Subject: Heavy-lift drone for our load kits

We supply lifting gear to firms that build power lines and mountain huts. They want to carry tools and concrete up slopes where no road goes. We need a heavy-lift electric quadcopter drone with landing skids, which we will fit with our own ropes and load nets. We expect to take 100 a year.

It must lift 60 kg on a rope, hover for at least 5 minutes with it, and have at least twice its loaded weight in peak lift for gusts. The rope ends in a steel ring of 8 mm wire. The pilot must be able to drop the load, and the hook point must be at least 550 mm above the ground so that a helper can reach it. If one motor or its controller fails, the drone must still land with its load.

Without cargo but ready to fly, it may weigh 65 kg at most. Ready to fly, it must stand within a 3.5 m square. Our vans have 1.2 m between the wheel arches, so packed, no item may exceed 1.2 m in length, width or height. Our charging trailers serve lithium packs of 66.6 V nominal. Crews change packs in the field without tools, and must not be able to touch live metal while they do it.

It works outdoors, in showers and dust. Expect landings without cargo at 0.5 m/s with some sideways drift.

We aim at 18,000 dollars each, packs included. A general metal and plastics job shop will build it. It can't laminate or cut carbon fibre, and its lathe takes no long tubes.

# The design

**What 60 kg on a rope asks for**

I budgeted 53.4 kg for the drone with its packs, and 5 kg more because its long tubes and plates are metal. As drawn, its pieces add up to about 61 kg. With the load that makes 121 kg, or 1,190 N: 297 N a corner in hover, and 2,380 N in all at peak.

The gear has its own case. Stopping 61 kg from 0.5 m/s in an assumed 10 mm takes 12.5 m/s² on top of gravity, so 61 × 22.3 = 1,360 N. If one skid takes it all, each of its two legs gets 680 N.

**Eight rotors inside a 3.5 m square**

Four single rotors are the simplest layout, but one dead motor brings the drone down. Eight arms would cure that. In a ring inside 3.5 m, though, their rotors shrink to about 1.0 m, with no more disc area than four large ones and twice the arms to build and pack. I put two rotors on each of four arms, one above and one below, turning opposite ways so that their torques cancel.

The rotor axes stand on a 1,700 mm square. Rotors of 1,458 mm leave 242 mm between neighbours. Size matters because hover power falls as diameter grows: with 1.0 m rotors in the same places, 14.5 kW would become about 21 kW and the hover would last under 4 minutes.

**Motors without gears**

Each rotor sits directly on an outrunner motor wound for 55 rpm per volt, which gives 60/(2π × 55) = 0.174 N m per ampere. I estimate hover at 1,560 rpm and 9.9 N m, against 11 N m rated. The 22 N m peak takes 127 A and gives an estimated 655 N a pod. Stators and magnets are bought as sets; base, ring and bell are turned around them. A 17 mm shaft runs in two 6003 bearings.

If one motor stops, its partner can give at least half of 655 N, or 327 N, against the 297 N needed. That is well above its rated torque, so it serves for landing only.

The blades are bought in carbon and fold on M8 pivots. At the 3,000 rpm limit a blade pulls about 5.5 kN. Across its 12 mm eye the root has (32 − 12) × 14 = 280 mm², so it sees 20 MPa.

**Arms that fit a van**

Arms that fold flat along the body would still span about 1.5 m. So each arm plugs into a socket between the frame plates and is drawn home by an M52 nut. A dowel enters its slot 43 mm before the arm is home and the nut finds its thread at 40 mm, so a turned arm can't be locked. The contacts meet in the last 16 mm. All four arms are alike but for colour.

The shop can't cut carbon, so the arm is drawn 7075 tube, 50 × 2 mm. At the end of the ferrule's spigot, 655 N × 687 mm = 450 N m, which on 3,480 mm³ is 129 MPa. I expect the slotted end of the ferrule to be worse, at about a third of yield.

**Frame and hook**

Two laser-cut 7075 plates, 3.42 mm thick and 60 mm apart, carry everything. The top plate is opened for the packs, so twelve spacers keep its remaining strips from buckling. A 9.53 mm plate under the middle spreads the pull of a bought electric release. Its 10 mm throat takes the 8 mm ring.

**Skids from tube and castings**

Legs, cross tubes, braces and skids are 30 × 1.5 mm tube. Welding would soften 7075, so cast joints hold the tubes: bonded and pinned on the through tube, clamped on the other so that it can be replaced. The lathe can't take these lengths, so the clamped ends are ground to 29.6 mm for bores of 29.65 mm.

The price settles how the joints are made. There are 20 a drone, 2,000 a year, and I estimate about 13 dollars for a cast tee against 30 or more milled from solid. One square tee serves both the braces and the skids.

**Packs, power and wires**

Two packs of 66.6 V and 12 Ah hold 1.6 kWh. Hover draws about 217 A, or 14.5 kW, so 80% of the charge lasts 5.3 minutes. More packs would eat into the mass limit.

Each pack slides down two steel posts onto a recessed socket and is held by two star knobs. Copper busbars carry the current to the arms; tray walls and printed hoods close them off. Signal leads cross the body in two ducts on the floor. Inside each arm, six leads run between rubber grommets. Two control boards each serve one motor on every arm, so either board alone can land the drone: at least 4 × 327 = 1,310 N against 1,190 N.

**Keeping showers out**

Each pod is a milled aluminium block that holds the tube, both motors and both controllers. The controllers' finned covers have O-rings, and a moulded cap closes the end on foam. The motors stay open for cooling, so their bearings are bought sealed and their windings varnished.

Caps and canopy are moulded in ASA, with draft and 2 to 2.5 mm walls; I estimate that this is slightly cheaper than printing even at these numbers. Ducts, hoods and hatch latches are printed in nylon, which needs no tool.

**Building and servicing**

The gear is built first, one side at a time. The centre frame is filled from above, closed by its top plate and bolted down through both plates into the leg sockets. The finished arms plug in, the leads from their sockets are bolted to the busbars, and hoods and side panels follow. Propellers, packs and hatches come last.

To change a motor or controller, take off the pod's cap, pull the plugs and undo its screws; for a motor, the propeller comes off first. To change a pack, lift a latch, slide the hatch 16 mm, turn out two knobs and press in the pack's own latch.

**Check against the brief**

- Load of 60 kg and twice the weight in lift: 4 × 655 = 2,620 N. With the draw capped at 700 A, 2,620 × (700/715)^(2/3) = 2,580 N remain, 2.2 times 1,190 N, but 2,340 N from packs that sag to 57.6 V, 1.97 times: missed. About 2 kg must come off the drone before release, or the packs must sag less. To be tested on a thrust stand.
- Hover of 5 minutes: 5.3 estimated, to be tested. That leaves out mountain air: at 2,000 m it is 18% thinner, so 5.3 × √0.82 = 4.8 minutes, and peak lift drops by about 6%. The buyer has yet to say how high the drone must work; the packs may have to grow. A full burst draws 715 A and the packs give 720 A, so there is no reserve there. An aged pack could cut out in a gust, so before the first loaded flight the flight controller is set to cap the draw at 350 A a pack, 700 A in all. That still allows twice the weight in lift at 66.6 V, which takes 715 × (2,380/2,620)^1.5 = 619 A, but not if the packs sag to 3.2 V a cell: 619 × 66.6/57.6 = 716 A. So the thrust test must be run with the cap set and 80% of the charge used.
- Landing after a motor or controller fails: enough lift on paper, to be flown. The lone motor must hold about 20 N m; how long it can, and so from what height it can land, has to be worked out.
- Mass of 65 kg: about 61 kg, added up from the model. To be weighed.
- Square of 3.5 m: met, 3.16 m over the open rotors.
- Packed size of 1.2 m: met. An arm is 1,053 mm long; the body on its gear is 1,000 × 949 × 815 mm.
- Hook point at 550 mm: met, 628 mm at the bolt and 619 mm at the lowest edge of the release.
- Ring of 8 mm wire and dropping the load: the ring fits; release under full load is to be tested. The 250 N drive frees the bolt only up to a pull of about 820 N, so for a snagged load it must be stronger.
- Packs of 66.6 V, changed without tools: met.
- No live metal within reach: to be tested with a test finger. The socket's pins, live while the other pack is on, end 7 mm down wells 11.8 mm wide, where its tapered tip may touch them. They need insulated tips or deeper wells.
- Showers and dust: to be tested. Dust can enter the open motors, so screens for their openings have to be worked out.
- Landing at 0.5 m/s with drift: to be tested. The clamp joints on the skids are the most stressed.
- Price of 18,000 dollars: not costed; quotes must settle it before release. Cast joints, like arms, like motors and bought motor sets serve it.

There are three more weak spots. A rope that swings more than 22 degrees fore or aft meets a lower cross tube, so loads must be flown under that angle. A gust can swing them further, so the lower cross tubes must be raised. Under the side braces they would gain only about 4 degrees; above them, the free length of each leg over the skid grows from 230 to more than 400 mm. How far to go, and what that costs the gear in stiffness, has to be worked out. The top plate may buckle from about 1,050 N on every pod, 1.6 times peak lift, which a load test must confirm. The arm branches have no fuses of their own and rely on the controllers to cut out. These can't stop a short in the leads that feed them, so each of the eight branches needs a fuse at the plus busbar. It must pass the burst of 715/8 = 89 A, or 103 A from sagging packs, yet blow before the packs' own protection stops all eight motors, which a short-circuit test must show. The arms' lugs stand only 16 mm apart on the busbar, so where such fuses fit has to be worked out too.

Neither the raised tubes nor the fuses are in the model below yet, and both hold up its release.

design.py (build123d, millimetres) builds the pieces and their assembly, and ends with product, the parts list, where each made piece names the folder of its shop programs. Its other words: bodies: what moves as one, the first standing still; joins: how the copies of a body hold; joints: a tree, each at 0 in the pose drawn; holds_by: the pair that keeps a setting, or hand, or load; stops: copies that meet at the end of a range; cables: drawn only; order: each copy with the way it comes from, and how far; show: about six seconds of the product at work; carries: the load of its use; yearly: how many are made in a year; spec: the ratings, loads, sizes and flows of such a product; drives: what moves each axis; tools: tool points with their payload; balances: it walks, flies, swims or balances. Part 1 of 4:

FILE: design.py
"""Heavy-lift coaxial multirotor: four plug-in arms, eight direct-drive rotors with folding blades, skid gear."""

import functools
import math
from bisect import bisect

from build123d import *


# ---- Layout
POD_XY = 850  # the rotor axes stand on a square of twice this
POD_R = POD_XY * math.sqrt(2)
ARM_Z = 704  # arm plane above the floor
ARM_ANGLES = {"rear left": 135, "front left": 225, "front right": 315, "rear right": 45}
UPPER_HAND = -1  # the upper rotors turn clockwise; the lower blades are of the other hand, so that the torques cancel
TAP_DRILL = {3: 2.5, 4: 3.3, 5: 4.2, 6: 5, 8: 6.8, 10: 8.5}
PITCH = {3: 0.5, 4: 0.7, 5: 0.8, 6: 1, 8: 1.25, 10: 1.5}
CLEAR = {3: 3.4, 4: 4.5, 5: 5.5, 6: 6.6, 8: 9, 10: 11}
LEAD_IN = 0.5  # chamfer on bores and spigots
DRAFT = 1  # of moulded walls and of the canopy; half of it on the lips of the pod's cap
BOND_GAP = 0.1  # on the diameter of a bonded seat between machined faces
TUBE_GAP = 0.4  # and on drawn tube, which strays by 0.3; glass beads in the epoxy keep the gap even
PRESS = 0.02  # by which a dowel's hole and a bearing's seat are under size

BODY_HALF, BODY_CORNER, BODY_ROUND = 260, 311, 40  # to the sides, to the corner faces, radius between them
PLATE_T = 3.42
DECK = 30  # half the room between the plates
SKIN = DECK + PLATE_T
TOP_HALF, TOP_CORNER = 252, 305  # top plate
PACK_Y, BAY_ROUND = 130, 10  # openings for the packs
SIDE_BAY = [(110, -100), (228, -66), (228, 66), (110, 100)]  # opening over the busbar ends
SPACER_D, SPACER_TAP = 11, 14
CORE_SPACER, SIDE_SPACER, END_SPACER = (40, 26), (241, 60), (50, 238)  # four of each; they keep the top plate's strips from buckling
CARGO_T, CARGO_EAR, CARGO_WAIST, CARGO_NUT_ROOM = 9.53, 9, 14, 22  # plate that spreads the load of the cargo release
RELEASE_X, RELEASE_W, RELEASE_H, RELEASE_STUD, THROAT = (-16, 50), 32, 42, 17, (10, 24)  # bought unit: the ring of the cargo rope hangs on its bolt
BOLT_D, BOLT_L, BOLT_TIP, BOLT_Z, BOLT_STROKE = 8, 34, -10, -33, 16

# ---- Arm root, along the arm from the middle of the body
SOCKET_IN, SOCKET_OUT, SOCKET_W = 213, 305, 64  # block between the plates
SOCKET_PORT, SOCKET_BORE = 40, 42  # as extruded, as bored
NOSE_END, NOSE_THREAD, NOSE_NECK = 354, 26, 49.8
NUT_THREAD, NUT_PITCH = 52, 1.5  # M52 x 1.5
NUT_IN, NUT_OUT, NUT_D, NUT_RELIEF, NUT_BEVEL = 314, 366, 58, 4, 3
FLUTES, FLUTE_L, FLUTE_DEEP, FLUTE_D = 20, 42, 0.8, 9.525
LOCK_AT, LOCK_ANGLE = 8, 279  # a set screw between two flutes locks the nut on the neck behind the thread
FERRULE_IN, FERRULE_BORE, FERRULE_PLAY = 240, 36, 0.06
FLANGE_D, FLANGE_T = 50, 5  # the nut draws this flange onto the socket's nose
SLEEVE_D, SLEEVE_END, SPIGOT_L = 47, 445, 70
KEY_R, KEY_D, KEY_L, KEY_SLOT = 280, 6, 14, 6.1  # dowel that clocks the arm: it enters its slot 43 out, the nut its thread 40 out, the contacts 16 out
ARM_PIN_R, ARM_PIN_D, ARM_PIN_L = 485, 4, 8  # a pin in each side of tube and ferrule, where bending leaves no stress
ARM_D, ARM_WALL, ARM_L = 50, 2, 762
GROMMET_T, GROMMET_GRIP = 4, 1  # one at each end of the arm grips the leads
POWER_D, SIGNAL_D, PHASE_D, THIN_D, BEND = 6.5, 3.5, 5, 2.5, 3.2  # leads, and the radius of their bends in diameters
POWER_WAYS, SIGNAL_WAY = (12.5, 4.25), (6.3, 8.4)  # the upper controller's leads in the arm: heights of plus and minus; side and height of its signal lead
LANE, POWER_Z, SIGNAL_Z = 6, 4, 11  # in the arm's connector each controller keeps to one side
PLUG_SEAT, PLUG_L, PLUG_PLAY, PLUG_PEG, PLUG_PEG_DEEP = 36.8, 35, 0.1, 15, 3.7  # the arm's plug lies in a seat bored true to the spigot, pegged by two set screws
SHROUD_D, SHROUD_WALL, SHROUD_L, PLUG_PIN_D, PLUG_PIN_L, PLUG_KEY = 34, 3, 19, 6, 16, (8, 3)  # the signal contacts' block is its key
RECEPTACLE_FLANGE, RECEPTACLE_T, RECEPTACLE_SCREW, RECEPTACLE_TAP = (46, 54), 5.8, (18, 22), 9  # on the socket's inner end
RECEPTACLE_D, RECEPTACLE_FLOAT, RECEPTACLE_MOUTH = 38.4, 0.6, 0.8  # it floats each way on four shoulder screws, and the shroud centres it before the pins meet
SHOULDER, SHOULDER_HEAD, SHOULDER_THREAD = (4, 6), (7, 3), (1.5, 7)  # shoulder screw 4 x 6, M3

# ---- Pod, from the rotor axis: x outward along the arm
BLOCK_IN, BLOCK_OUT, BLOCK_W, BLOCK_H, BLOCK_ROUND = -56, 52, 88, 80, 12
TUBE_SEAT_END, BLOCK_PORT = 5.5, FERRULE_BORE
ROOM_IN, ROOM_W, ROOM_H, ROOM_ROUND = 22, 72, 64, 8  # wiring room behind the cap
NICHE_IN, NICHE_H = 12, 44  # the deeper part of the room takes the controllers' sockets
PEG_X, PEG_HOLE, PEG_SINK = -36, 5.2, 6  # two screws peg the tube's wall and leave its bore to the leads
PILOT_D, PILOT_DEEP = 40, 7
FOOT_PCD, FOOT_TAP, HEAD_ROOM = 50, 12, 9.5  # four M5 hold a motor
LEAD_R, LEAD_ANGLE, LEAD_PITCH, LEAD_SLOT, LEAD_WINDOW = 38.5, 26, 6, (8, 20), (11, 23)  # way of the phase leads: a slot in the motor's foot, and a window that passes their plug
LINER_GRIP = (0.2, 0.5)  # a side, in slot and window: the rubber liner seals the window and closes on each lead
HOUSING_X, HOUSING_L, HOUSING_W, HOUSING_H, HOUSING_LAND, HOUSING_ROUND = -2, 106, 46, 14, 6.5, 3
HOUSING_SCREW, HOUSING_TAP = (48.5, 19), 7
FINS, FIN_PITCH, FIN_GAP, FIN_FIRST, FIN_SPAN, FIN_H = 10, 5.5, 3.175, -39, 88, 12  # the plain pad beside the fins stands higher
ESC_BAY, ESC_BAY_ROUND, ESC_BAY_Y, ESC_SINK = (88, 32), 5, 29, 4
CORD_D, GROOVE_OUT, GROOVE_W, GROOVE_DEEP = 1.78, 2.4, 2.381, 1.35  # O-ring 76 x 1.78 round each bay, squeezed by 24%
ESC_L, ESC_W = 86, 30
PHASE_FACE, PHASE_Z, PHASE_PLUG, PHASE_SWING = 21.5, -10.5, (8, 21, 9), 14  # the motor's plug, and how far its leads loop out before they enter it
FEED_FACE, FEED_AT, FEED_PLUG, FEED_HOOD, FEED_ENTRY = 38.5, (30.75, 5.5), (30.5, 9.5, 20), 2, (65, 60)  # the angled plug of the arm's leads, and where power and signal enter it
NOSE_DEEP, NOSE_WALL, NOSE_KEY, NOSE_GRIP = 7, 1.25, 2, 0.04  # both sockets face the cap
GASKET_T, GASKET_GAP, GASKET_W = 3, 2, 6  # closed-cell foam, squeezed by a third between block and cap
CAP_L, CAP_EAR_W, CAP_EAR_H, CAP_EAR_BEVEL, CAP_WALL = 18, 114, 44, 6, 2.5
CAP_PARTITION = 2  # walls the room off from the hollow ears
CAP_LIP, CAP_LIP_T, CAP_PEG_PLAY = 15, 4, 0.15  # the screws are tapped in the block, and their tips peg the cap's lips
CAP_SCREW, CAP_SCREW_SINK, CAP_SCREW_SEAT = (44, 27.5), 3, 6.2

# ---- Motor, z from its foot
MOTOR_D, MOTOR_H = 120, 54
FOOT_D, FOOT_H, FOOT_SPIGOT, BASE_BEVEL, BASE_FLOOR, BASE_RIM, RIM_WALL = 88, 4, 3, 3, 7, 15, 2.5
TOWER_D, TOWER_H, TOWER_STEP_D, TOWER_FLAT, TOWER_FLAT_ANGLE = 64, 40, 68, 31, 22.5
AIR_HOLE_D, AIR_HOLE_R, AIR_HOLE_ANGLES = 6, 49, (-14, 0, 14, 166, 180, 194)
SHAFT_D, BEARING_D, BEARING_W, BEARING_SHOULDER = 17, 35, 10, 30  # bearing 6003
BEARING_Z = (1, TOWER_H - BEARING_W)
STATOR_D, STATOR_Z, STATOR_H, SLOTS, POLES, AIR_GAP = 109, 17, 22, 36, 42, 0.6
RING_Z, RING_H, RING_BORE = 15.5, 30, 115
BELL_WEB, BELL_BOSS_D, BELL_NOSE_D, BELL_SPIGOT, BELL_BEVEL = 4, 42, 22.4, 4, 1.5
VENTS, VENT_W, VENT_H = 24, 4.763, 3
SHAFT_HEAD_D, SHAFT_HEAD_H, SHAFT_PRESS, SHAFT_PLAY, SHAFT_BORE, SHAFT_BORE_DEEP, SHAFT_TAP = 22, 3, 0.04, 0.02, 10, 30, 14
RING_SEAT_D, RETAINER_T = 22, 3.04  # spacer and retainer clamp the inner rings

# ---- Propeller, z from the top of the motor
PIVOT_R, HUB_END_R, HUB_MID_R, HUB_T, HUB_PLATE_T = 54, 15, 22, 10, 3.42
HUB_PCD, HUB_WINDOW_D, HUB_WINDOW_Y = 32, 12, 28
CODE_ANGLE, CODE_PIN_D, CODE_PIN_L, CODE_PROUD, CODE_TAP = 35, 3, 8, 3, 6  # a pin in one of the bell's two holes meets the blank in a hub of the wrong hand
ROOT_W, ROOT_T, ROOT_L, ROOT_EDGE, NECK_END = 32, 14, 18, 1, 70  # the root is solid, and runs out into the blade
WASHER_D, WASHER_T, PRESSURE_T, WASHER_HOLE = 28, 1, 0.91, 12.3  # acetal under the root, steel over it
SPRING_D, SPRING_T, SPRING_BORE, SPRING_H = 25, 0.7, 12.2, 1.1  # disc spring DIN 2093 C 25, 1.6 high when free: 540 N as fitted
PIVOT_HOLE, BUSH_D, BUSH_PLAY, BUSH_EDGE = 8.2, 12, 0.06, 0.3  # the screw clamps plate and bush solid; the spring alone sets the friction
BUSH_L = WASHER_T + ROOT_T + PRESSURE_T + SPRING_H
HUB_H = HUB_T + BUSH_L
BLADE_Z = BLOCK_H / 2 + MOTOR_H + HUB_T + WASHER_T + ROOT_T / 2
FOLD, FOLD_STOP, ROOT_PLAY = 89, 91, 0.3  # from straight: as stowed, and where the root meets the hub
# Bought carbon blades. The closed section twists at 30 N m2 in mid-span and the spar in its nose balances it, so they would flutter only from about 4,000 rpm.
# At 3,000 rpm a root bears 5.5 kN, 20 MPa.
BLADE_ROWS = [  # from the pivot, leading edge, trailing edge, pitch angle, thickness, camber, bend toward the arm
    (16, 14.5, -14.5, 0, 12, 0, 0),
    (50, 21, -27, 9, 11.5, 2, 0),
    (85, 26, -45, 15.5, 10.5, 3.4, 0),
    (120, 28, -53, 17, 10, 4, 0),
    (200, 28, -50, 15, 9, 3.8, 0),
    (300, 27, -45, 12.5, 8, 3, 0),
    (400, 25, -40, 10.5, 7, 2.4, 1),
    (500, 21, -37, 9, 6, 1.8, 4),
    (580, 13, -35, 8, 5, 1.4, 9),
    (635, 2, -35, 7, 3.5, 1.1, 14),
    (675, -17, -36, 6.5, 2, 0.6, 20),
]
BLADE_SECTIONS = 34

# ---- Landing gear
LEAN, LEG_Y, SKID_X, SKID_L = 24, 175, 452, 992
GEAR_D, GEAR_WALL, LEG_L = 30, 1.5, 682
SHOE_D, SHOE_L, SHOE_Y, SHOE_GRIP = 45, 200, 398, 2
SKID_Z = SHOE_D / 2
RUNG_Z, BRACE_Z = (553, 233), 362
TEE_RUN_D, TEE_BRANCH_D, TEE_PORT, RUN_BORE = 37, 36, 25, GEAR_D + TUBE_GAP
CLAMP_BORE, CLAMP_PLAY, SEAT_RUN_OUT = 29.65, 0.05, 1  # each clamped end is ground to 29.6, under the smallest drawn tube, so the jaws close by 0.16 to 0.26
TEE_PIN_D, TEE_PIN_L, GLUE_HOLE = 4, 36, 3  # a pin through the tube places and clocks each tee; then epoxy is pressed in at its back
END_PLAY = 1  # at each end of a clamped cross tube or brace
CROSS_TEE = dict(lean=LEAN, run=(-15, 31), reach=58, stop=26, rib=23)  # its ear runs on as a rib, and slopes down into the run
SQUARE_TEE = dict(lean=0, run=(-20, 20), reach=45, stop=18, rib=0)
EAR_L, EAR_W, EAR_H, EAR_ROUND, PINCH_BACK, PINCH_H = 19, 16, 25.5, 4, 9, 21
SLIT_W, SLIT_SAW, SLIT_BACK, SLIT_H = 1.5, 50, 7, 37
JAW_L = 18  # the slit ends in a cut across the clamp, which frees its two jaws
RELIEF_D, RELIEF_ANGLE = 6, 40  # each end of that cut runs out in a round hole, this far up from the pin, so that no crack starts there
BACKUP_HOLE = 5  # a pin through clamp and tube backs the friction; the tube's holes are wide, so that the jaws alone place it
LEG_FLANGE, LEG_FLANGE_T, LEG_FLANGE_ROUND, LEG_SOCKET_L = 66, 8.5, 7, 48
BOLT_SQUARE, OUTER_BOLT_R = 52, 296  # four bolts through both plates into each leg socket, and two with nuts

# ---- Canopy, from the middle of the body
CANOPY_WALL, CANOPY_PLAY, SEAM = 2, 0.5, 2
PANEL_TOP, PANEL_DROP, PANEL_EDGE, PANEL_IN = 52, 12, 11, 92
ARM_ARCH = 53  # open below the arm, so that a panel lifts off with the arm in place
HATCH_HALF, HATCH_END, HATCH_TOP, HATCH_DROP, HATCH_EDGE, HATCH_CORNER = 101, 271, 66, 3, 10, 12.5
SEAL_T, SEAL_W = 3, 4  # closed-cell foam, squeezed by a third between the covers' flanges
DAM_H, DAM_T = 2.5, 1.5  # a dam on each side panel keeps out what runs under a hatch's skirt
HATCH_SLIDE = 16  # a hatch drops in against its stops, and slides toward the middle until it latches
HOOK_Y, HOOK_L, HOOK_GRIP, STOP_L = 7, 12, 3, 6  # its hooks pass a notch and run under the side panels
RIB_X, RIB_T, TOE_L, TOE_H = 62, 3, 8, 8  # the two ribs of its latch stop it on the top plate's edge, and their toes run under it
HATCH_BOSS, LATCH_TOP, LATCH_BACK, LATCH_TIE = (72, 260), 50, 266, (4, 14)  # the latch is screwed to two bosses under the roof
LATCH_Y, LATCH_W, LATCH_T, LATCH_LIFT = 245, 16, 4, 1.5  # a finger under the rim lifts the latch out of the bottom plate, with 5 N
BARB_W, BARB_L, BARB_GRIP, BARB_RAMP, STOP_PLAY, LATCH_WINDOW = 20, 8, 2.5, 30, 0.3, (22, 14)
PANEL_BOSSES = [(99, 92), (108, 235), (225, 112)]
LANYARD_AT, LANYARD_Z, LANYARD_HOLE = (80, 243), 42, 3
BOSS_D, INSERT_D, INSERT_L, DRIVER_HOLE = 9, 5, 6, 9
ANTENNA_Y, ANTENNA_Z, ANTENNA_D, ANTENNA_H, ANTENNA_BASE, ANTENNA_PAD = 230, HATCH_TOP + 0.5, 22, 44, 28, 3
ANTENNA_FOOT, ANTENNA_FLUTES, ANTENNA_FLUTE_D = 9, 12, 3
SMA_HOLE, SMA_L = 6.6, 11.5  # SMA bulkhead, 1/4-36

# ---- Electrics under the canopy
PACK_W, PACK_L, PACK_H = 180, 188, 86  # 800 Wh in 2.5 litres
HANDLE_Y, HANDLE_WELL, HANDLE_BAR = -24, (64, 96, 28), (18, 6)  # it reaches from the plug to beyond the pack's middle
TONGUE_W, TONGUE_T, TONGUE_Z, TONGUE_ROOM, TONGUE_GRIP, TONGUE_RAMP = 30, 2.5, 15, 8, 2, 8  # the pack's own latch catches under the top plate
PACK_SOCKET_W, PACK_SOCKET_L, PACK_SOCKET_H, PACK_SOCKET_SCREW = 50, 24, 56, 16
WELL_Y, WELL_D, WELL_DEEP, DATA_BLOCK = 3, 11.8, 26, (8, 12, 12)  # no finger reaches the socket's pins; the pack has the sleeves
PACK_PIN_D, PACK_PIN_L, CONTACT_W, CONTACT_FOOT, CONTACT_T, CONTACT_BACK, PACK_LEAD_D = 8, 19, 12, 8, 3, 11, 10.5
TRAY_T, TRAY_BEND, TRAY_H, TRAY_PLAY, TRAY_RELIEF, TRAY_SCREW = 0.91, 1, 58, 1, 2, (50, 55)  # its four walls guide the pack and close off the busbars
PAD_X, PAD_SIZE, PAD_T = 73, (28, 164), 3  # two strips of solid rubber, on which the pack is clamped
GUIDE_D, GUIDE_H, GUIDE_NOSE, GUIDE_TAP = 10, 66, (1.5, 5), 16  # two posts place a pack 30 mm before its sleeves reach their wells
GUIDE_PLAY, GUIDE_SLOT, GUIDE_FUNNEL = 0.2, 1, 3  # in the pack's bore and slot
KNOB_D, KNOB_H, KNOB_HUB, KNOB_STUD = 25, 16, (12, 8), 16  # star knob DIN 6336, M5: one on each post clamps with 1 kN, and the pack's inertia is 120 N at 2.3 g
KNOB_WELL = (50, 76, 19)  # in each side of the pack
CARRIER, CARRIER_NECK, CARRIER_Y, CARRIER_FLOAT, CONTACT_LEAD_IN = (49, 21, 4), (43, 16, 2), 1.5, 1, 0.8  # the pack's sleeves stand on a carrier that floats in its case, so they bear none of its weight
BAR_W, BAR_T, POST_H, POST_X, POST_STUD, POST_TAP = 16, 6.35, 15, 70, 12, 7
PACK_LUG_X, LOCK_WASHER_T = 15, 1.6
MINUS_BAR = dict(arms=(164, 180), board=110, z=-DECK + POST_H, side=-1)
PLUS_BAR = dict(arms=(132, 148), board=116, z=-DECK + 2 * POST_H + BAR_T, side=1)
BAR_END, FUSE_D, FUSE_L = 9, 7, 24
BOARD_X, BOARD_SIZE, BOARD_HOLE, BOARD_T, BOARD_ROUND, BOARD_POST = 217, (50, 100), (20, 45), 1.6, 3, 10
BOARD_PLUGS = {"rotor": [(-8.3, 43), (8.3, 43), (-8.3, -43), (8.3, -43)], "link": (-19, 0), "switch": (-19, -24), "stop": (-10, -26), "supply": (-18, 26)}
SHIELD_T, SHIELD_TAB = 1.5, 8  # walls and screw tabs of ducts and hoods
DUCT_L, DUCT_Y, DUCT_W, DUCT_H, DUCT_GATE, DUCT_SCREW_X = 332, 15, 11, 9.5, (92, 18), (60, 150)  # leads that cross the body lie on the floor in two ducts, beside and under the busbars
HOOD_X, HOOD_END, HOOD_W, HOOD_FOOT, HOOD_SLOT, HOOD_SCREW = 122, 191.5, 48, 12, 8, (103, 12)  # a hood over each end of the busbars and their lugs
CLIP_AT, CLIP_SIZE, CLIP_GAP = (148, 16), (6, 6.5, 6.5), 2  # two clips on its roof hold the leads that pass over it
SWITCH_AT, SWITCH_HOLE, SWITCH_PITCH, SWITCH_POLE, SWITCH_BUSH, SWITCH_DEEP = (205, -85), 6.2, 4.7, 2.4, 9, 14
DECK_SIZE, DECK_T = (148, 48), 1.52
# Stiff rubber mounts: the 180 g tray swings at 150 Hz sideways and 430 Hz upright, above the rotors' turning (16 to 39 Hz) and the blades' passing (32 to 77 Hz).
DAMPER, DAMPER_D, DAMPER_H, DAMPER_STUD, DAMPER_TAP = (37, 12), 15, 8, 6, 4
PILOT_SIZE, PILOT_SCREW = (64, 40, 13), (26, 15)  # flight controller
MODULE_X, MODULE_SIZE, MODULE_SCREW = 57, (30, 40, 12), 14  # satellite receiver and radio
DROP_Y, DROP_HOLE, DROP_BORE, DROP_RIM, DROP_RIM_T = 28, 8, 5, 10, 1.5  # grommets where leads drop through the plates
RELEASE_DROP = (27, 0)  # where the cargo release's lead passes the top and the bottom plate
AERIAL_X, AERIAL_D, AERIAL_L = -130, 10, 65  # the radio's two aerials hang under the frame, in sight of the ground

LOW, HIGH = (Align.CENTER, Align.CENTER, Align.MIN), (Align.CENTER, Align.CENTER, Align.MAX)


def sin(degrees):
    return math.sin(math.radians(degrees))


def cos(degrees):
    return math.cos(math.radians(degrees))


def tan(degrees):
    return math.tan(math.radians(degrees))


def polar(r, degrees):
    return r * cos(degrees), r * sin(degrees)


def turned(point, degrees):
    return point[0] * cos(degrees) - point[1] * sin(degrees), point[0] * sin(degrees) + point[1] * cos(degrees)


def four(x, y):
    return [(x, y), (-x, y), (-x, -y), (x, -y)]


def both(points):
    """The points, and the same after half a turn."""
    return [*points, *((-x, -y) for x, y in points)]


def leg_x(z):
    return SKID_X - (z - SKID_Z) * tan(LEAN)


LEG_R = LEG_Y * math.sqrt(2)
LEG_SHIFT = LEG_Y - leg_x(ARM_Z - SKIN)  # from the middle of the leg socket's flange to the leg
LEG_STOP = (ARM_Z - SKIN - SKID_Z) / cos(LEAN) - SQUARE_TEE["stop"] - LEG_L
RUNG_L = [round(2 * (leg_x(z) - CROSS_TEE["stop"] - END_PLAY)) for z in RUNG_Z]
BRACE_L = 2 * (LEG_Y - SQUARE_TEE["stop"] - END_PLAY)
JAW_ROOT = (CLAMP_BORE + TEE_BRANCH_D) / 4 * sin(RELIEF_ANGLE)  # the cut ends in the middle of its relief holes
LEG_BOLTS = [(LEG_R + x, y) for x, y in four(BOLT_SQUARE / 2, BOLT_SQUARE / 2)]
OUTER_BOLTS = [(OUTER_BOLT_R, y * BOLT_SQUARE / 2) for y in (1, -1)]
SOCKET_BOLTS = [turned(p, a) for a in ARM_ANGLES.values() for p in LEG_BOLTS + OUTER_BOLTS]
SPACERS = four(*CORE_SPACER) + four(*SIDE_SPACER) + four(*END_SPACER)
CANOPY_SCREWS = [p for boss in PANEL_BOSSES for p in four(*boss)]
PACK_IN = PACK_Y - PACK_L / 2
PACK_BAY = (PACK_W + 2 * TRAY_PLAY, PACK_L + 2 * TRAY_PLAY)
PACK_SOCKET_SCREWS = four(PACK_SOCKET_SCREW, PACK_IN + PACK_SOCKET_L / 2)
TRAY_SCREWS = both([(x, PACK_Y + y) for x, y in four(*TRAY_SCREW)])
GUIDES = both([(PAD_X, PACK_Y), (-PAD_X, PACK_Y)])
BOARD_SCREWS = both([(BOARD_X + x, y) for x, y in four(*BOARD_HOLE)])
FOOT_SCREWS = [polar(FOOT_PCD / 2, 45 + 90 * k) for k in range(4)]
HUB_SCREWS = [polar(HUB_PCD / 2, 90 * k) for k in range(4)]
PIVOTS = [(0, PIVOT_R), (0, -PIVOT_R)]
DUCT_TABS = [(side * x, DUCT_Y + (DUCT_W + SHIELD_TAB) / 2) for x in DUCT_SCREW_X for side in (1, -1)]
DUCT_SCREWS = both(DUCT_TABS)
MODULE_SCREWS = four(*PILOT_SCREW) + four(MODULE_X, MODULE_SCREW)
CODE_HOLES = [polar(HUB_PCD / 2, side * CODE_ANGLE) for side in (1, -1)]  # for the pin of an upper and of a lower motor
DROPS = [(x, side * DROP_Y) for x in (0, -MODULE_X) for side in (1, -1)] + [(RELEASE_DROP[0], -DROP_Y)]
FLOOR_DROP = (RELEASE_DROP[1], -DROP_Y)
AERIALS = [(AERIAL_X, side * DROP_Y) for side in (1, -1)]


# ---- Sketches that several pieces share


def half_section(points):
    """The section of a turned piece, as (radius, z)."""
    with BuildSketch(Plane.XZ) as section:
        Polygon(*points, align=None)
    return section.sketch


def octagon(half, corner, radius):
    short = corner * math.sqrt(2) - half
    with BuildSketch() as outline:
        Polygon(*[turned(p, 90 * k) for k in range(4) for p in ((half, short), (short, half))], align=None)
        fillet(outline.vertices(), radius)
    return outline.sketch


def tube(d, wall, length):
    with BuildPart() as cut:
        with BuildSketch():
            Circle(d / 2)
            Circle(d / 2 - wall, mode=Mode.SUBTRACT)
        extrude(amount=length / 2, both=True)
    return cut.part


def sleeve(outside, bore, high, align=LOW):
    with BuildPart() as part:
        Cylinder(outside / 2, high, align=align)
        Hole(bore / 2)
    return part.part


# ---- Centre frame

BOTTOM_HOLES = {
    CLEAR[6]: SOCKET_BOLTS + AERIALS,
    CLEAR[5]: SPACERS + GUIDES + both([(POST_X, 0)]),
    CLEAR[4]: PACK_SOCKET_SCREWS,
    DRIVER_HOLE: CANOPY_SCREWS,
    CLEAR[3]: BOARD_SCREWS,
    CARGO_NUT_ROOM: [(0, 0)],
    KEY_D + 0.3: [polar(KEY_R, a) for a in ARM_ANGLES.values()],
    SWITCH_HOLE: [SWITCH_AT],
    DROP_HOLE: [FLOOR_DROP],
}
BOTTOM_TAPS = {3: TRAY_SCREWS + DUCT_SCREWS}
TOP_HOLES = {CLEAR[6]: SOCKET_BOLTS, CLEAR[5]: SPACERS, CLEAR[4]: CANOPY_SCREWS, DROP_HOLE: DROPS, LANYARD_HOLE: [(LANYARD_AT[0], side * LANYARD_AT[1]) for side in (1, -1)]}
TOP_TAPS = {4: four(*DAMPER), 3: four(*HOOD_SCREW)}


def make_bottom_plate():
    with BuildPart() as plate:
        with BuildSketch():
            add(octagon(BODY_HALF, BODY_CORNER, BODY_ROUND))
            with Locations(*both([(0, LATCH_Y + BARB_L - LATCH_WINDOW[1] / 2)])):
                RectangleRounded(*LATCH_WINDOW, 1, mode=Mode.SUBTRACT)
            for d, places in [*BOTTOM_HOLES.items(), *BOTTOM_TAPS.items()]:
                with Locations(*places):
                    Circle(d / 2, mode=Mode.SUBTRACT)
        extrude(amount=PLATE_T)
    return plate.part


def make_top_plate():
    with BuildSketch() as side_bay:
        Polygon(*SIDE_BAY, align=None)
        fillet(side_bay.vertices(), BAY_ROUND)
    with BuildPart() as plate:
        with BuildSketch():
            add(octagon(TOP_HALF, TOP_CORNER, BAY_ROUND))
            with Locations((0, PACK_Y), (0, -PACK_Y)):
                RectangleRounded(*PACK_BAY, BAY_ROUND, mode=Mode.SUBTRACT)
            with PolarLocations(0, 2):
                add(side_bay.sketch, mode=Mode.SUBTRACT)
            for d, places in [*TOP_HOLES.items(), *TOP_TAPS.items()]:
                with Locations(*places):
                    Circle(d / 2, mode=Mode.SUBTRACT)
        extrude(amount=PLATE_T)
    return plate.part


def make_frame_spacer():
    with BuildPart() as spacer:
        Cylinder(SPACER_D / 2, 2 * DECK)
        chamfer(spacer.edges().filter_by(GeomType.CIRCLE), LEAD_IN)
        with Locations(Plane.XY.offset(DECK), Plane.YX.offset(DECK)):
            add(tapped(5, SPACER_TAP), mode=Mode.SUBTRACT)
    return spacer.part


@functools.cache
def tapped(size, deep):
    """The room of a blind tapped hole under z = 0: the thread, and three pitches of drilled hole."""
    with BuildPart() as hole:
        Cylinder(size / 2, deep, align=HIGH)
        Cylinder(TAP_DRILL[size] / 2, deep + 3 * PITCH[size], align=HIGH)
    return hole.part


def make_cargo_plate():
    x, y = CORE_SPACER[0] + CARGO_EAR, CORE_SPACER[1] + CARGO_EAR
    with BuildPart() as plate:
        with BuildSketch():
            RectangleRounded(2 * x, 2 * y, CARGO_EAR)
            with Locations((0, y), (0, -y), (x + CARGO_EAR / 2, 0), (-x - CARGO_EAR / 2, 0)):
                Circle(CARGO_WAIST, mode=Mode.SUBTRACT)
            with Locations(*four(*CORE_SPACER)):
                Circle(CLEAR[5] / 2, mode=Mode.SUBTRACT)
            Circle(10 / 2, mode=Mode.SUBTRACT)  # M10
        extrude(amount=CARGO_T)
    return plate.part


# ---- Arms. Socket, ferrule, nut and tube lie along z, measured from their inner ends; x is across the arm and y is up

SOCKET_L, NOSE_L = SOCKET_OUT - SOCKET_IN, NOSE_END - SOCKET_IN
SOCKET_SEAT = FERRULE_IN - 2 - SOCKET_IN
FERRULE_FLANGE, FERRULE_SHOULDER = NOSE_END - FERRULE_IN, SLEEVE_END - FERRULE_IN
PLUG_SEAT_SECTION = [(PLUG_SEAT / 2 + LEAD_IN, 0), (PLUG_SEAT / 2, LEAD_IN), (PLUG_SEAT / 2, PLUG_L + LEAD_IN), (FERRULE_BORE / 2, PLUG_L + LEAD_IN)]
NUT_L, NUT_DEEP, NUT_LIP = NUT_OUT - NUT_IN, NOSE_END + FLANGE_T - NUT_IN, SLEEVE_D + 0.3
NUT_LOCK = Rot(0, 0, LOCK_ANGLE) * Pos(NOSE_NECK / 2, 0, LOCK_AT) * Rot(0, 90, 0)
ARM_HOLES = [(ARM_PIN_R - SLEEVE_END, 0, ARM_PIN_D + 0.1), (POD_R + PEG_X - SLEEVE_END, 90, PEG_HOLE)]


def cross_holes(piece, holes):
    """A tube with holes through both walls, each given as (z, angle from x, diameter)."""
    with BuildPart() as drilled:
        add(piece)
        for z, angle, d in holes:
            with Locations(Location((0, 0, z), angle)):
                Cylinder(d / 2, 2 * ARM_D, rotation=(0, 90, 0), mode=Mode.SUBTRACT)
    return drilled.part


def make_arm_socket():
    with BuildPart() as socket:
        Box(SOCKET_W, 2 * DECK, SOCKET_L, align=LOW)
        Cylinder(NOSE_NECK / 2, NOSE_L - NOSE_THREAD, align=LOW)
        with Locations((0, 0, NOSE_L)):
            Cylinder(NUT_THREAD / 2, NOSE_THREAD, align=HIGH)
        chamfer(socket.faces().sort_by(Axis.Z)[-1].edges(), 1)
        Cylinder(SOCKET_PORT / 2, NOSE_L, align=LOW, mode=Mode.SUBTRACT)
        with Locations((0, 0, NOSE_L)):
            Cylinder(SOCKET_BORE / 2, NOSE_L - SOCKET_SEAT, align=HIGH, mode=Mode.SUBTRACT)
        chamfer(socket.faces().sort_by(Axis.Z)[-1].inner_wires().edges(), LEAD_IN)
        with BuildSketch(Plane.XZ):
            with Locations(*[(across, r - SOCKET_IN) for r, across in LEG_BOLTS + OUTER_BOLTS]):
                Circle(CLEAR[6] / 2)
        extrude(amount=DECK, both=True, mode=Mode.SUBTRACT)
        with BuildSketch(Plane.XZ):
            with Locations((0, KEY_R - SOCKET_IN)):
                Circle((KEY_D - PRESS) / 2)
        extrude(amount=DECK, mode=Mode.SUBTRACT)
        with Locations(Plane.XY.rotated((180, 0, 0))), Locations(*four(*RECEPTACLE_SCREW)):
            add(tapped(3, RECEPTACLE_TAP), mode=Mode.SUBTRACT)
    return socket.part


def ferrule_outside():
    seat, spigot, end = (SOCKET_BORE - FERRULE_PLAY) / 2, (ARM_D - TUBE_GAP) / 2 - ARM_WALL, FERRULE_SHOULDER + SPIGOT_L
    inner = [(seat - 1, 0), (seat, 1), (seat, FERRULE_FLANGE), (FLANGE_D / 2, FERRULE_FLANGE)]
    outer = [(FLANGE_D / 2, FERRULE_FLANGE + FLANGE_T), (SLEEVE_D / 2, FERRULE_FLANGE + FLANGE_T), (SLEEVE_D / 2, FERRULE_SHOULDER), (spigot, FERRULE_SHOULDER), (spigot, end - 1), (spigot - 1, end)]
    return inner, outer


def make_arm_ferrule():
    inner, outer = ferrule_outside()
    with BuildPart() as ferrule:
        revolve(half_section([*PLUG_SEAT_SECTION[::-1], *inner, *outer, (FERRULE_BORE / 2, outer[-1][1])]), Axis.Z)
        with BuildSketch(Plane.XZ):  # slot for the socket's dowel
            SlotCenterToCenter(2 * (KEY_R + 1 - FERRULE_IN), KEY_SLOT, rotation=90)
        extrude(amount=DECK, mode=Mode.SUBTRACT)
    return cross_holes(ferrule.part, [(ARM_PIN_R - FERRULE_IN, 0, ARM_PIN_D - PRESS), (PLUG_PEG, 0, 3)])  # M3


def make_arm_nut():
    r, thread, relief = NUT_D / 2, NUT_THREAD / 2, NUT_THREAD / 2 + 0.2
    outside = [(r - LEAD_IN, 0), (r, LEAD_IN), (r, NUT_L - NUT_BEVEL), (r - NUT_BEVEL, NUT_L)]
    inside = [(NUT_LIP / 2, NUT_L), (NUT_LIP / 2, NUT_DEEP), (relief, NUT_DEEP), (relief, NUT_DEEP - NUT_RELIEF), (thread, NUT_DEEP - NUT_RELIEF), (thread, 0)]
    with BuildPart() as nut:
        revolve(half_section(outside + inside), Axis.Z)
        with PolarLocations(r - FLUTE_DEEP + FLUTE_D / 2, FLUTES):
            Cylinder(FLUTE_D / 2, FLUTE_L, align=LOW, mode=Mode.SUBTRACT)
        with Locations(NUT_LOCK):
            Cylinder(3 / 2, r, align=LOW, mode=Mode.SUBTRACT)  # M3
    return nut.part


def make_arm_tube():
    with BuildPart() as arm:
        with Locations((0, 0, ARM_L / 2)):
            add(tube(ARM_D, ARM_WALL, ARM_L))
    return cross_holes(arm.part, ARM_HOLES)


def make_arm_grommet():
    with BuildPart() as grommet:
        with BuildSketch():
            Circle((FERRULE_BORE + GROMMET_GRIP) / 2)
            for d, places in ((POWER_D, [(0, z) for z in POWER_WAYS]), (SIGNAL_D, [SIGNAL_WAY])):
                with Locations(*both(places)):
                    Circle(d / 2, mode=Mode.SUBTRACT)
        extrude(amount=GROMMET_T)
    return grommet.part


# ---- Pods

BLOCK_FACES = [Rot(turn, 0, 0) * Pos(0, 0, BLOCK_H / 2) for turn in (0, 180)]
BLOCK_SIDES = [Rot(turn, 0, 0) * Pos(0, 0, BLOCK_W / 2) for turn in (-90, 90)]
HOUSING_SCREWS = [(HOUSING_X + x, y) for x, y in four(*HOUSING_SCREW)]
PAD_START = FIN_FIRST + (FINS - 1) * FIN_PITCH
CAP_SCREWS = [(CAP_SCREW[0], y * CAP_SCREW[1]) for y in (1, -1)]
CAP_IN = BLOCK_OUT + GASKET_GAP
LEAD_WAY = Rot(0, 0, LEAD_ANGLE) * Pos(LEAD_R, 0, 0)
GROOVE = (*(size + 2 * GROOVE_OUT for size in ESC_BAY), ESC_BAY_ROUND + GROOVE_OUT)  # its middle line


def lead_slot(size, grip=0):
    with BuildSketch() as slot:
        SlotOverall(size[1] + 2 * grip, size[0] + 2 * grip, rotation=90)
    return slot.sketch


def make_pod_block():
    with BuildPart() as block:
        with BuildSketch(Plane.YZ.offset(BLOCK_IN)):
            RectangleRounded(BLOCK_W, BLOCK_H, BLOCK_ROUND)
            Circle(BLOCK_PORT / 2, mode=Mode.SUBTRACT)
        extrude(amount=BLOCK_OUT - BLOCK_IN)
        with BuildSketch(Plane.YZ.offset(BLOCK_IN)):
            Circle((ARM_D + TUBE_GAP) / 2)
        extrude(amount=TUBE_SEAT_END - BLOCK_IN, mode=Mode.SUBTRACT)
        chamfer(block.faces().sort_by(Axis.X)[0].inner_wires().edges(), LEAD_IN)
        with BuildSketch(Plane.YZ.offset(ROOM_IN)):
            RectangleRounded(ROOM_W, ROOM_H, ROOM_ROUND)
        extrude(amount=BLOCK_OUT - ROOM_IN, mode=Mode.SUBTRACT)
        with BuildSketch(Plane.YZ.offset(NICHE_IN)):
            RectangleRounded(ROOM_W, NICHE_H, ROOM_ROUND)
        extrude(amount=ROOM_IN - NICHE_IN, mode=Mode.SUBTRACT)
        for face in BLOCK_FACES:  # a motor's seat
            with Locations(face):
                Cylinder(PILOT_D / 2, PILOT_DEEP, align=HIGH, mode=Mode.SUBTRACT)
                with Locations(*FOOT_SCREWS):
                    add(tapped(5, FOOT_TAP), mode=Mode.SUBTRACT)
                with Locations((PEG_X, 0)):
                    CounterBoreHole(5 / 2, HEAD_ROOM / 2, PEG_SINK, depth=BLOCK_H / 2)  # M5
            with BuildSketch(Plane(face * LEAD_WAY)):
                add(lead_slot(LEAD_WINDOW))
            extrude(amount=(ROOM_H - BLOCK_H) / 2, mode=Mode.SUBTRACT)
            with BuildSketch(Plane(face * LEAD_WAY)):  # lead-in for the liner
                add(lead_slot(LEAD_WINDOW, LEAD_IN))
            extrude(amount=-LEAD_IN, taper=45, mode=Mode.SUBTRACT)
        for side in BLOCK_SIDES:  # a controller's bay
            with BuildSketch(Plane(side)):
                with Locations((HOUSING_X, 0)):
                    RectangleRounded(*ESC_BAY, ESC_BAY_ROUND)
            extrude(amount=ESC_BAY_Y - BLOCK_W / 2, mode=Mode.SUBTRACT)
            with Locations(side):
                with Locations(*HOUSING_SCREWS):
                    add(tapped(3, HOUSING_TAP), mode=Mode.SUBTRACT)
                with Locations(*CAP_SCREWS):
                    CounterBoreHole(3 / 2, CAP_SCREW_SEAT / 2, CAP_SCREW_SINK, depth=12)  # M3
    return block.part


def make_controller_housing():
    with BuildPart() as housing:
        Box(FIN_SPAN, HOUSING_W, HOUSING_H, align=LOW)
        fillet(housing.edges().filter_by(Axis.X).group_by(Axis.Z)[-1], HOUSING_ROUND)
        with BuildSketch():
            RectangleRounded(HOUSING_L, HOUSING_W, HOUSING_ROUND)
        extrude(amount=HOUSING_LAND)
        with Locations(*[(FIN_FIRST + k * FIN_PITCH, 0, HOUSING_LAND) for k in range(FINS)]):
            Box(FIN_GAP, HOUSING_W, HOUSING_H, align=LOW, mode=Mode.SUBTRACT)
        with Locations((PAD_START, 0, FIN_H)):
            Box(FIN_SPAN, HOUSING_W, HOUSING_H, align=(Align.MAX, Align.CENTER, Align.MIN), mode=Mode.SUBTRACT)
        with BuildSketch():
            RectangleRounded(*ESC_BAY, ESC_BAY_ROUND)
        extrude(amount=ESC_SINK, mode=Mode.SUBTRACT)
        with BuildSketch():
            for out, mode in ((GROOVE_W / 2, Mode.ADD), (-GROOVE_W / 2, Mode.SUBTRACT)):
                RectangleRounded(GROOVE[0] + 2 * out, GROOVE[1] + 2 * out, GROOVE[2] + out, mode=mode)
        extrude(amount=GROOVE_DEEP, mode=Mode.SUBTRACT)
        with GridLocations(2 * HOUSING_SCREW[0], 2 * HOUSING_SCREW[1], 2, 2):
            Hole(CLEAR[3] / 2)
    return housing.part


def cap_ears(inset):
    with BuildPart() as ears:
        with BuildSketch():
            Rectangle(CAP_EAR_W - 2 * inset, CAP_EAR_H - 2 * inset)
        extrude(amount=CAP_L - inset, taper=DRAFT)
        ends = ears.faces().sort_by(Axis.X)
        chamfer([edge for end in (ends[0], ends[-1]) for edge in end.edges().sort_by(Axis.Z)[1:]], CAP_EAR_BEVEL - inset / 2)
    return ears.part


def cap_body():
    with BuildPart() as body:
        add(cap_ears(0))
        with BuildSketch():
            RectangleRounded(BLOCK_W, BLOCK_H, BLOCK_ROUND)
        extrude(amount=CAP_L, taper=DRAFT)
    return body.part


def cap_hollows():
    """The room within a rim that is closed all round, and a blind pocket in each ear."""
    with BuildPart() as hollows:
        add(cap_ears(CAP_WALL))
        with BuildSketch():
            Rectangle(BLOCK_W - 2 * (CAP_WALL - CAP_PARTITION), BLOCK_H)
        extrude(amount=CAP_L, taper=-DRAFT / 2, mode=Mode.SUBTRACT)
        with BuildSketch():
            RectangleRounded(BLOCK_W - 2 * CAP_WALL, BLOCK_H - 2 * CAP_WALL, BLOCK_ROUND - CAP_WALL)
        extrude(amount=CAP_L - CAP_WALL, taper=DRAFT)
    return hollows.part


def make_pod_gasket():
    with BuildPart() as gasket:
        with BuildSketch():
            RectangleRounded(BLOCK_W, BLOCK_H, BLOCK_ROUND)
            RectangleRounded(BLOCK_W - 2 * GASKET_W, BLOCK_H - 2 * GASKET_W, BLOCK_ROUND - GASKET_W / 2, mode=Mode.SUBTRACT)
        extrude(amount=GASKET_T)
    return gasket.part


CAP_PEG_Z = CAP_SCREW[0] - CAP_IN + CAP_PEG_PLAY


def pod_cap_moulding():
    """z runs outward from its rim, x across the arm."""
    with BuildPart() as cap:
        add(cap_body())
        add(cap_hollows(), mode=Mode.SUBTRACT)
        with BuildSketch(Plane.XY.offset(CAP_L - CAP_WALL)):  # four corner lips enter the block
            RectangleRounded(ROOM_W, ROOM_H, ROOM_ROUND)
            RectangleRounded(ROOM_W - 2 * CAP_LIP_T, ROOM_H - 2 * CAP_LIP_T, ROOM_ROUND - CAP_LIP_T, mode=Mode.SUBTRACT)
            Rectangle(ROOM_W, ROOM_H - 3 * ROOM_ROUND, mode=Mode.SUBTRACT)
            Rectangle(ROOM_W - 3 * ROOM_ROUND, ROOM_H, mode=Mode.SUBTRACT)
        extrude(amount=CAP_WALL - CAP_L - CAP_LIP, taper=DRAFT / 2)
    return cap.part


def make_pod_cap():
    with BuildPart() as cap:
        add(pod_cap_moulding())
        with Locations(*[(0, y, CAP_PEG_Z) for _, y in CAP_SCREWS]):
            Cylinder(CLEAR[3] / 2, ROOM_W, rotation=(0, 90, 0), mode=Mode.SUBTRACT)
    return cap.part


# ---- Motors

RING_TOP = RING_Z + RING_H


def base_outside():
    r, spigot, tower = MOTOR_D / 2, PILOT_D / 2 - 0.03, TOWER_D / 2 - 0.03
    foot = [(spigot - LEAD_IN, -FOOT_SPIGOT), (spigot, LEAD_IN - FOOT_SPIGOT), (spigot, 0), (FOOT_D / 2, 0), (FOOT_D / 2, FOOT_H), (r - BASE_BEVEL, FOOT_H), (r, FOOT_H + BASE_BEVEL)]
    top = [(r, BASE_RIM), (TOWER_STEP_D / 2, BASE_RIM), (TOWER_STEP_D / 2, STATOR_Z), (tower, STATOR_Z), (tower, TOWER_H - LEAD_IN), (tower - LEAD_IN, TOWER_H)]
    return foot, top


def base_inside():
    seat, shoulder, low = (BEARING_D - PRESS) / 2, BEARING_SHOULDER / 2, BEARING_Z[0] + BEARING_W
    top = [(seat + LEAD_IN, TOWER_H), (seat, TOWER_H - LEAD_IN), (seat, BEARING_Z[1]), (shoulder, BEARING_Z[1])]
    foot = [(shoulder, low), (seat, low), (seat, LEAD_IN - FOOT_SPIGOT), (seat + LEAD_IN, -FOOT_SPIGOT)]
    return top, foot


def make_motor_base():
    with BuildPart() as base:
        revolve(half_section([p for half in (*base_outside(), *base_inside()) for p in half]), Axis.Z)
        with BuildSketch(Plane.XY.offset(BASE_FLOOR)):  # room for the windings
            Circle(MOTOR_D / 2 - RIM_WALL)
            Circle(TOWER_STEP_D / 2, mode=Mode.SUBTRACT)
        extrude(amount=BASE_RIM, mode=Mode.SUBTRACT)
        with Locations((0, 0, BASE_FLOOR)), PolarLocations(FOOT_PCD / 2, 8):
            Cylinder(HEAD_ROOM / 2, TOWER_H, align=LOW, mode=Mode.SUBTRACT)
        with Locations(*FOOT_SCREWS):
            Hole(CLEAR[5] / 2)
        with Locations(Rot(0, 0, TOWER_FLAT_ANGLE) * Pos(TOWER_FLAT, 0, STATOR_Z)):  # the flat keys the stator
            Box(2, TOWER_D, TOWER_H, align=(Align.MIN, Align.CENTER, Align.MIN), mode=Mode.SUBTRACT)
        with BuildSketch():
            with Locations(LEAD_WAY):
                add(lead_slot(LEAD_SLOT))
            with Locations(*[polar(AIR_HOLE_R, a) for a in AIR_HOLE_ANGLES]):
                Circle(AIR_HOLE_D / 2)
        extrude(amount=BASE_FLOOR, mode=Mode.SUBTRACT)
    return base.part


def make_lead_liner():
    """Drawn unsqueezed. Its neck is pressed into the motor's foot; its body plugs the window in the block."""
    with BuildPart() as liner:
        extrude(lead_slot(LEAD_SLOT, LINER_GRIP[0]), amount=BASE_FLOOR)
        extrude(lead_slot(LEAD_WINDOW, LINER_GRIP[1]), amount=(ROOM_H - BLOCK_H) / 2)
        chamfer(liner.edges().group_by(Axis.Z)[0], 2 * LINER_GRIP[1])
        with GridLocations(0, LEAD_PITCH, 1, 3):
            Hole(PHASE_D / 2)
    return liner.part


def make_rotor_ring():
    with BuildPart() as ring:
        with Locations((0, 0, RING_Z + RING_H / 2)):
            add(tube(MOTOR_D, (MOTOR_D - RING_BORE) / 2, RING_H))
        chamfer(ring.edges().filter_by(GeomType.CIRCLE), 0.3)
    return ring.part

def bell_outside():
    r, spigot, nose, foot = MOTOR_D / 2, (RING_BORE - BOND_GAP) / 2, BELL_NOSE_D / 2, RING_TOP - BELL_SPIGOT
    under = [(nose, TOWER_H), (nose, foot), (spigot - LEAD_IN, foot), (spigot, foot + LEAD_IN), (spigot, RING_TOP), (r, RING_TOP)]
    return under, [(r, MOTOR_H - BELL_BEVEL), (r - BELL_BEVEL, MOTOR_H)]


def make_bell_cap():
    under, top = bell_outside()
    with BuildPart() as bell:
        revolve(half_section([(SHAFT_D / 2, TOWER_H), *under, *top, (SHAFT_D / 2 + LEAD_IN, MOTOR_H), (SHAFT_D / 2, MOTOR_H - LEAD_IN)]), Axis.Z)
        with BuildSketch(Plane.XY.offset(MOTOR_H - BELL_WEB)):
            Circle(RING_BORE / 2 - RIM_WALL)
            Circle(BELL_BOSS_D / 2, mode=Mode.SUBTRACT)
        extrude(amount=-MOTOR_H, mode=Mode.SUBTRACT)
        with Locations((0, 0, RING_TOP + VENT_H)), PolarLocations(RING_BORE / 2, VENTS):  # the rim works as a fan
            Box(12, VENT_W, 12, align=HIGH, mode=Mode.SUBTRACT)
        with Locations(*FOOT_SCREWS):  # the foot screws are driven through these
            Hole(HEAD_ROOM / 2)
        with Locations(*HUB_SCREWS):
            Hole(5 / 2)  # M5
        with Locations((0, 0, MOTOR_H)), Locations(*CODE_HOLES):
            Hole((CODE_PIN_D - PRESS) / 2, depth=CODE_PIN_L - CODE_PROUD)
    return bell.part


SHAFT_END = BEARING_Z[0] + LEAD_IN
SPACER_BORE, SPACER_SPAN = SHAFT_D + 0.2, (BEARING_Z[0] + BEARING_W, BEARING_Z[1])


def shaft_outside():
    r, press, head, top = (SHAFT_D - SHAFT_PLAY) / 2, (SHAFT_D + SHAFT_PRESS) / 2, SHAFT_HEAD_D / 2 - 0.02, MOTOR_H + SHAFT_HEAD_H
    stem = [(r - LEAD_IN, SHAFT_END), (r, SHAFT_END + LEAD_IN), (r, TOWER_H + LEAD_IN), (press, TOWER_H + LEAD_IN), (press, MOTOR_H), (head, MOTOR_H)]
    return stem, [(head, top - LEAD_IN), (head - LEAD_IN, top)]


def make_motor_shaft():
    stem, head = shaft_outside()
    with BuildPart() as shaft:
        revolve(half_section([(0, SHAFT_END), *stem, *head, (0, head[-1][1])]), Axis.Z)
        with Locations((0, 0, head[-1][1])):
            Cylinder(SHAFT_BORE / 2, SHAFT_BORE_DEEP, align=HIGH, mode=Mode.SUBTRACT)
        with Locations(Plane.YX.offset(-SHAFT_END)):
            add(tapped(8, SHAFT_TAP), mode=Mode.SUBTRACT)
    return shaft.part


def make_bearing_spacer():
    with BuildPart() as spacer:
        with BuildSketch(Plane.XY.offset(SPACER_SPAN[0])):
            Circle(RING_SEAT_D / 2)
            Circle(SPACER_BORE / 2, mode=Mode.SUBTRACT)
        extrude(amount=SPACER_SPAN[1] - SPACER_SPAN[0])
    return spacer.part


def make_shaft_retainer():
    with BuildPart() as retainer:
        Cylinder(RING_SEAT_D / 2, RETAINER_T, align=LOW)
        Hole(8.4 / 2)
    return retainer.part


# ---- Propellers

HUB_STOP = PIVOT_R - ROOT_W / 2 - ROOT_PLAY


def hub_outline():
    slope = math.degrees(math.asin((HUB_MID_R - HUB_END_R) / PIVOT_R))
    mid, end = polar(HUB_MID_R, slope), polar(HUB_END_R, slope)
    with BuildSketch() as outline:
        with BuildLine():
            ThreePointArc((HUB_MID_R, 0), polar(HUB_MID_R, slope / 2), mid)
            Line(mid, (end[0], PIVOT_R + end[1]))
            ThreePointArc((end[0], PIVOT_R + end[1]), (0, PIVOT_R + HUB_END_R), (-end[0], PIVOT_R + end[1]))
            Line((-end[0], PIVOT_R + end[1]), (-mid[0], mid[1]))
            ThreePointArc((-mid[0], mid[1]), polar(HUB_MID_R, 180 - slope / 2), (-HUB_MID_R, 0))
            mirror(about=Plane.XZ)
        make_face()
    return outline.sketch


def make_hub():
    with BuildPart() as hub:
        extrude(hub_outline(), amount=HUB_H)
        with Locations((0, 0, HUB_T)), PolarLocations(HUB_STOP, 2, start_angle=90):  # a folded blade stops on these faces
            Box(PIVOT_R, 2 * HUB_MID_R, HUB_H, align=(Align.MIN, Align.CENTER, Align.MIN), mode=Mode.SUBTRACT)
        Cylinder(SHAFT_HEAD_D / 2, SHAFT_HEAD_H + 1, align=LOW, mode=Mode.SUBTRACT)
        with Locations((0, 0), (0, HUB_WINDOW_Y), (0, -HUB_WINDOW_Y)):
            Hole(HUB_WINDOW_D / 2)
        with Locations(*HUB_SCREWS):
            Hole(CLEAR[5] / 2)
        with Locations(*PIVOTS):
            Hole(8 / 2)  # M8
        with Locations(Plane.XY.rotated((180, 0, 0))), Locations(*CODE_HOLES):
            add(tapped(4, CODE_TAP), mode=Mode.SUBTRACT)
    return hub.part


def make_hub_plate():
    with BuildPart() as plate:
        extrude(hub_outline(), amount=HUB_PLATE_T)
        Hole(HUB_WINDOW_D / 2)
        with Locations(*HUB_SCREWS):
            Hole(CLEAR[5] / 2)
        with Locations(*PIVOTS):
            Hole(PIVOT_HOLE / 2)
    return plate.part


def make_friction_washer():
    return sleeve(WASHER_D, WASHER_HOLE, WASHER_T)


def make_pressure_washer():
    return sleeve(WASHER_D, WASHER_HOLE, PRESSURE_T)


def make_blade_bush():
    with BuildPart() as bush:
        Cylinder((BUSH_D - BUSH_PLAY) / 2, BUSH_L)
        chamfer(bush.edges().filter_by(GeomType.CIRCLE), BUSH_EDGE)
        Hole(PIVOT_HOLE / 2)
    return bush.part


def blade_rows():
    """Rows at even steps, on curves that pass through BLADE_ROWS and never overshoot them."""
    spans = [r[0] for r in BLADE_ROWS]
    rates = [[(v - u) / (b[0] - a[0]) for u, v in zip(a, b)] for a, b in zip(BLADE_ROWS, BLADE_ROWS[1:])]
    slopes = [rates[0], *([2 * p * q / (p + q) if p * q > 0 else 0 for p, q in zip(a, b)] for a, b in zip(rates, rates[1:])), rates[-1]]
    for i in range(BLADE_SECTIONS):
        x = spans[0] + (spans[-1] - spans[0]) * i / (BLADE_SECTIONS - 1)
        k = min(bisect(spans, x), len(spans) - 1) - 1
        h = spans[k + 1] - spans[k]
        t = (x - spans[k]) / h
        yield [(1 + 2 * t) * (1 - t) ** 2 * a + t * (1 - t) ** 2 * h * p + t * t * (3 - 2 * t) * b + t * t * (t - 1) * h * q for a, b, p, q in zip(BLADE_ROWS[k], BLADE_ROWS[k + 1], slopes[k], slopes[k + 1])]


def blade_skin(row, bend, y):
    """Heights of a section's back and face at y."""
    _, lead, trail, pitch, thick, camber, sag = row
    along = min(max((lead - y) / (lead - trail), 0), 1)
    middle = bend * sag + y * tan(pitch) + 4 * camber * along * (1 - along)
    swell = thick * math.sqrt(along * (1 - along)) * (1.35 - 0.85 * along)
    return middle + swell, middle - swell


def aerofoil(row, hand, bend):
    """The back and the face of a blade section, each from the leading to the trailing edge."""
    x, lead, trail = row[:3]
    chord = [lead + (trail - lead) * (1 - cos(18 * k)) / 2 for k in range(11)]
    return [Edge.make_spline([(x, hand * y, blade_skin(row, bend, y)[side]) for y in chord], parameters=list(range(11))) for side in (0, 1)]


@functools.cache
def blade(hand, bend):
    """Along x from the pivot. hand 1 turns anticlockwise; bend 1 lifts the tip."""
    rows = list(blade_rows())
    row = next(row for row in rows if row[0] > NECK_END)
    back, face = blade_skin(row, bend, 0)
    with BuildPart() as part:
        with BuildSketch():
            Circle(ROOT_W / 2)
        extrude(amount=ROOT_T / 2, both=True)
        with BuildSketch(Plane.YZ) as section:
            RectangleRounded(ROOT_W, ROOT_T, ROOT_EDGE)
        extrude(amount=ROOT_L)
        with BuildSketch(Plane.YZ.offset(ROOT_L)):
            add(section.sketch_local)
        with BuildSketch(Plane.YZ.offset(row[0])), Locations((0, (back + face) / 2)):
            RectangleRounded(ROOT_W, ROOT_T / 4, ROOT_EDGE, rotation=hand * row[3])
        loft()
        add(Solid.make_loft([Wire(aerofoil(row, hand, bend)) for row in rows]))
        Hole(BUSH_D / 2, depth=ROOT_T)
    return part.part


def make_upper_blade():
    return blade(UPPER_HAND, -1)


def make_lower_blade():
    return blade(-UPPER_HAND, 1)


# ---- Landing gear. A clamp lies along x with its ear up; the pinch screw goes in from +y

LEG_CLAMP = Plane((LEG_SHIFT, 0, 0), x_dir=(-sin(LEAN), 0, -cos(LEAN)), z_dir=(cos(LEAN), 0, -sin(LEAN)))


def clamp_body(start, reach, rib=0):
    with BuildPart() as clamp:
        with BuildSketch(Plane.XZ):
            with Locations((reach - EAR_L / 2, EAR_H / 2)):
                RectangleRounded(EAR_L, EAR_H, EAR_ROUND)
            if rib:
                Polygon((reach - rib - EAR_H, 0), (reach - EAR_ROUND, 0), (reach - EAR_ROUND, EAR_H), (reach - rib, EAR_H), align=None)
        extrude(amount=EAR_W / 2, both=True)
        with BuildSketch(Plane.YZ.offset(start)):
            Circle(TEE_BRANCH_D / 2)
        extrude(amount=reach - start)
    return clamp.part


def reliefs(reach):
    """Where the two relief holes enter a clamp, with z pointing out of it."""
    return [Pos(reach - JAW_L - SLIT_W / 2, 0, 0) * Rot(side * (90 - RELIEF_ANGLE), 0, 0) * Pos(0, 0, TEE_BRANCH_D / 2) for side in (1, -1)]


def clamp_room(start, stop, reach):
    """The port, the tube's seat, the slit, the cut behind the jaws with its reliefs, and the holes of the pin and the pinch screw."""
    bore = CLAMP_BORE / 2
    with BuildPart() as room:
        with BuildSketch():
            Polygon((start, 0), (reach, 0), (reach, bore + LEAD_IN), (reach - LEAD_IN, bore), (stop, bore), (stop, TEE_PORT / 2), (start, TEE_PORT / 2), align=None)
        revolve(axis=Axis.X)
        with BuildSketch(Plane.XZ):
            with Locations((reach, SLIT_H)):
                SlotCenterToCenter(2 * SLIT_BACK, SLIT_SAW)
        extrude(amount=SLIT_W / 2, both=True)
        with Locations((reach - JAW_L, 0, JAW_ROOT)):
            Box(SLIT_W, 2 * TEE_BRANCH_D, EAR_H, align=(Align.MAX, Align.CENTER, Align.MIN))
        with Locations(*reliefs(reach)):
            Cylinder(RELIEF_D / 2, TEE_BRANCH_D / 2)
        with Locations((reach - PINCH_BACK, 0, 0)):
            Cylinder((TEE_PIN_D - PRESS) / 2, TEE_BRANCH_D + 2, rotation=(90, 0, 0))
        with Locations(Location((reach - PINCH_BACK, 0, PINCH_H), (-90, 0, 0))):
            Cylinder(CLEAR[4] / 2, EAR_W / 2, align=LOW)
            Cylinder(4 / 2, EAR_W / 2, align=HIGH)  # M4
    return room.part


def tee_body(lean, run, reach, rib):
    with BuildPart() as body:
        with Locations(Rot(0, lean, 0) * Pos(0, 0, run[0])):
            Cylinder(TEE_RUN_D / 2, run[1] - run[0], align=LOW, rotation=(0, 0, 180))
        add(clamp_body(0, reach, rib))
    return body.part


def tee(lean, run, reach, stop, rib):
    with BuildPart() as part:
        add(tee_body(lean, run, reach, rib))
        with Locations(Rot(0, lean, 0)):
            Cylinder(RUN_BORE / 2, 4 * TEE_RUN_D, rotation=(0, 0, 180), mode=Mode.SUBTRACT)
            for z, turn in zip(run, (180, 0)):
                with Locations(Location((0, 0, z), (turn, 0, 180))):
                    Cone(RUN_BORE / 2, RUN_BORE / 2 + LEAD_IN, LEAD_IN, align=HIGH, mode=Mode.SUBTRACT)
            Cylinder((TEE_PIN_D - PRESS) / 2, 2 * TEE_RUN_D, rotation=(90, 0, 0), mode=Mode.SUBTRACT)
            with Locations(Rot(0, -90, 0)):
                Cylinder(GLUE_HOLE / 2, TEE_RUN_D, align=LOW, mode=Mode.SUBTRACT)
        add(clamp_room(0, stop, reach), mode=Mode.SUBTRACT)
    return part.part


def make_cross_tee():
    return tee(**CROSS_TEE)


def make_square_tee():
    return tee(**SQUARE_TEE)


LEG_FLANGE_BOLTS = [polar(BOLT_SQUARE / math.sqrt(2), 90 * k) for k in range(4)]


def leg_socket_body():
    with BuildPart() as body:
        with Locations(LEG_CLAMP):
            add(clamp_body(-LEG_FLANGE_T - 2, LEG_SOCKET_L))
        split(bisect_by=Plane.XY.offset(-1), keep=Keep.BOTTOM)
        with BuildSketch():
            RectangleRounded(LEG_FLANGE, LEG_FLANGE, LEG_FLANGE_ROUND, rotation=45)
        extrude(amount=-LEG_FLANGE_T)
    return body.part
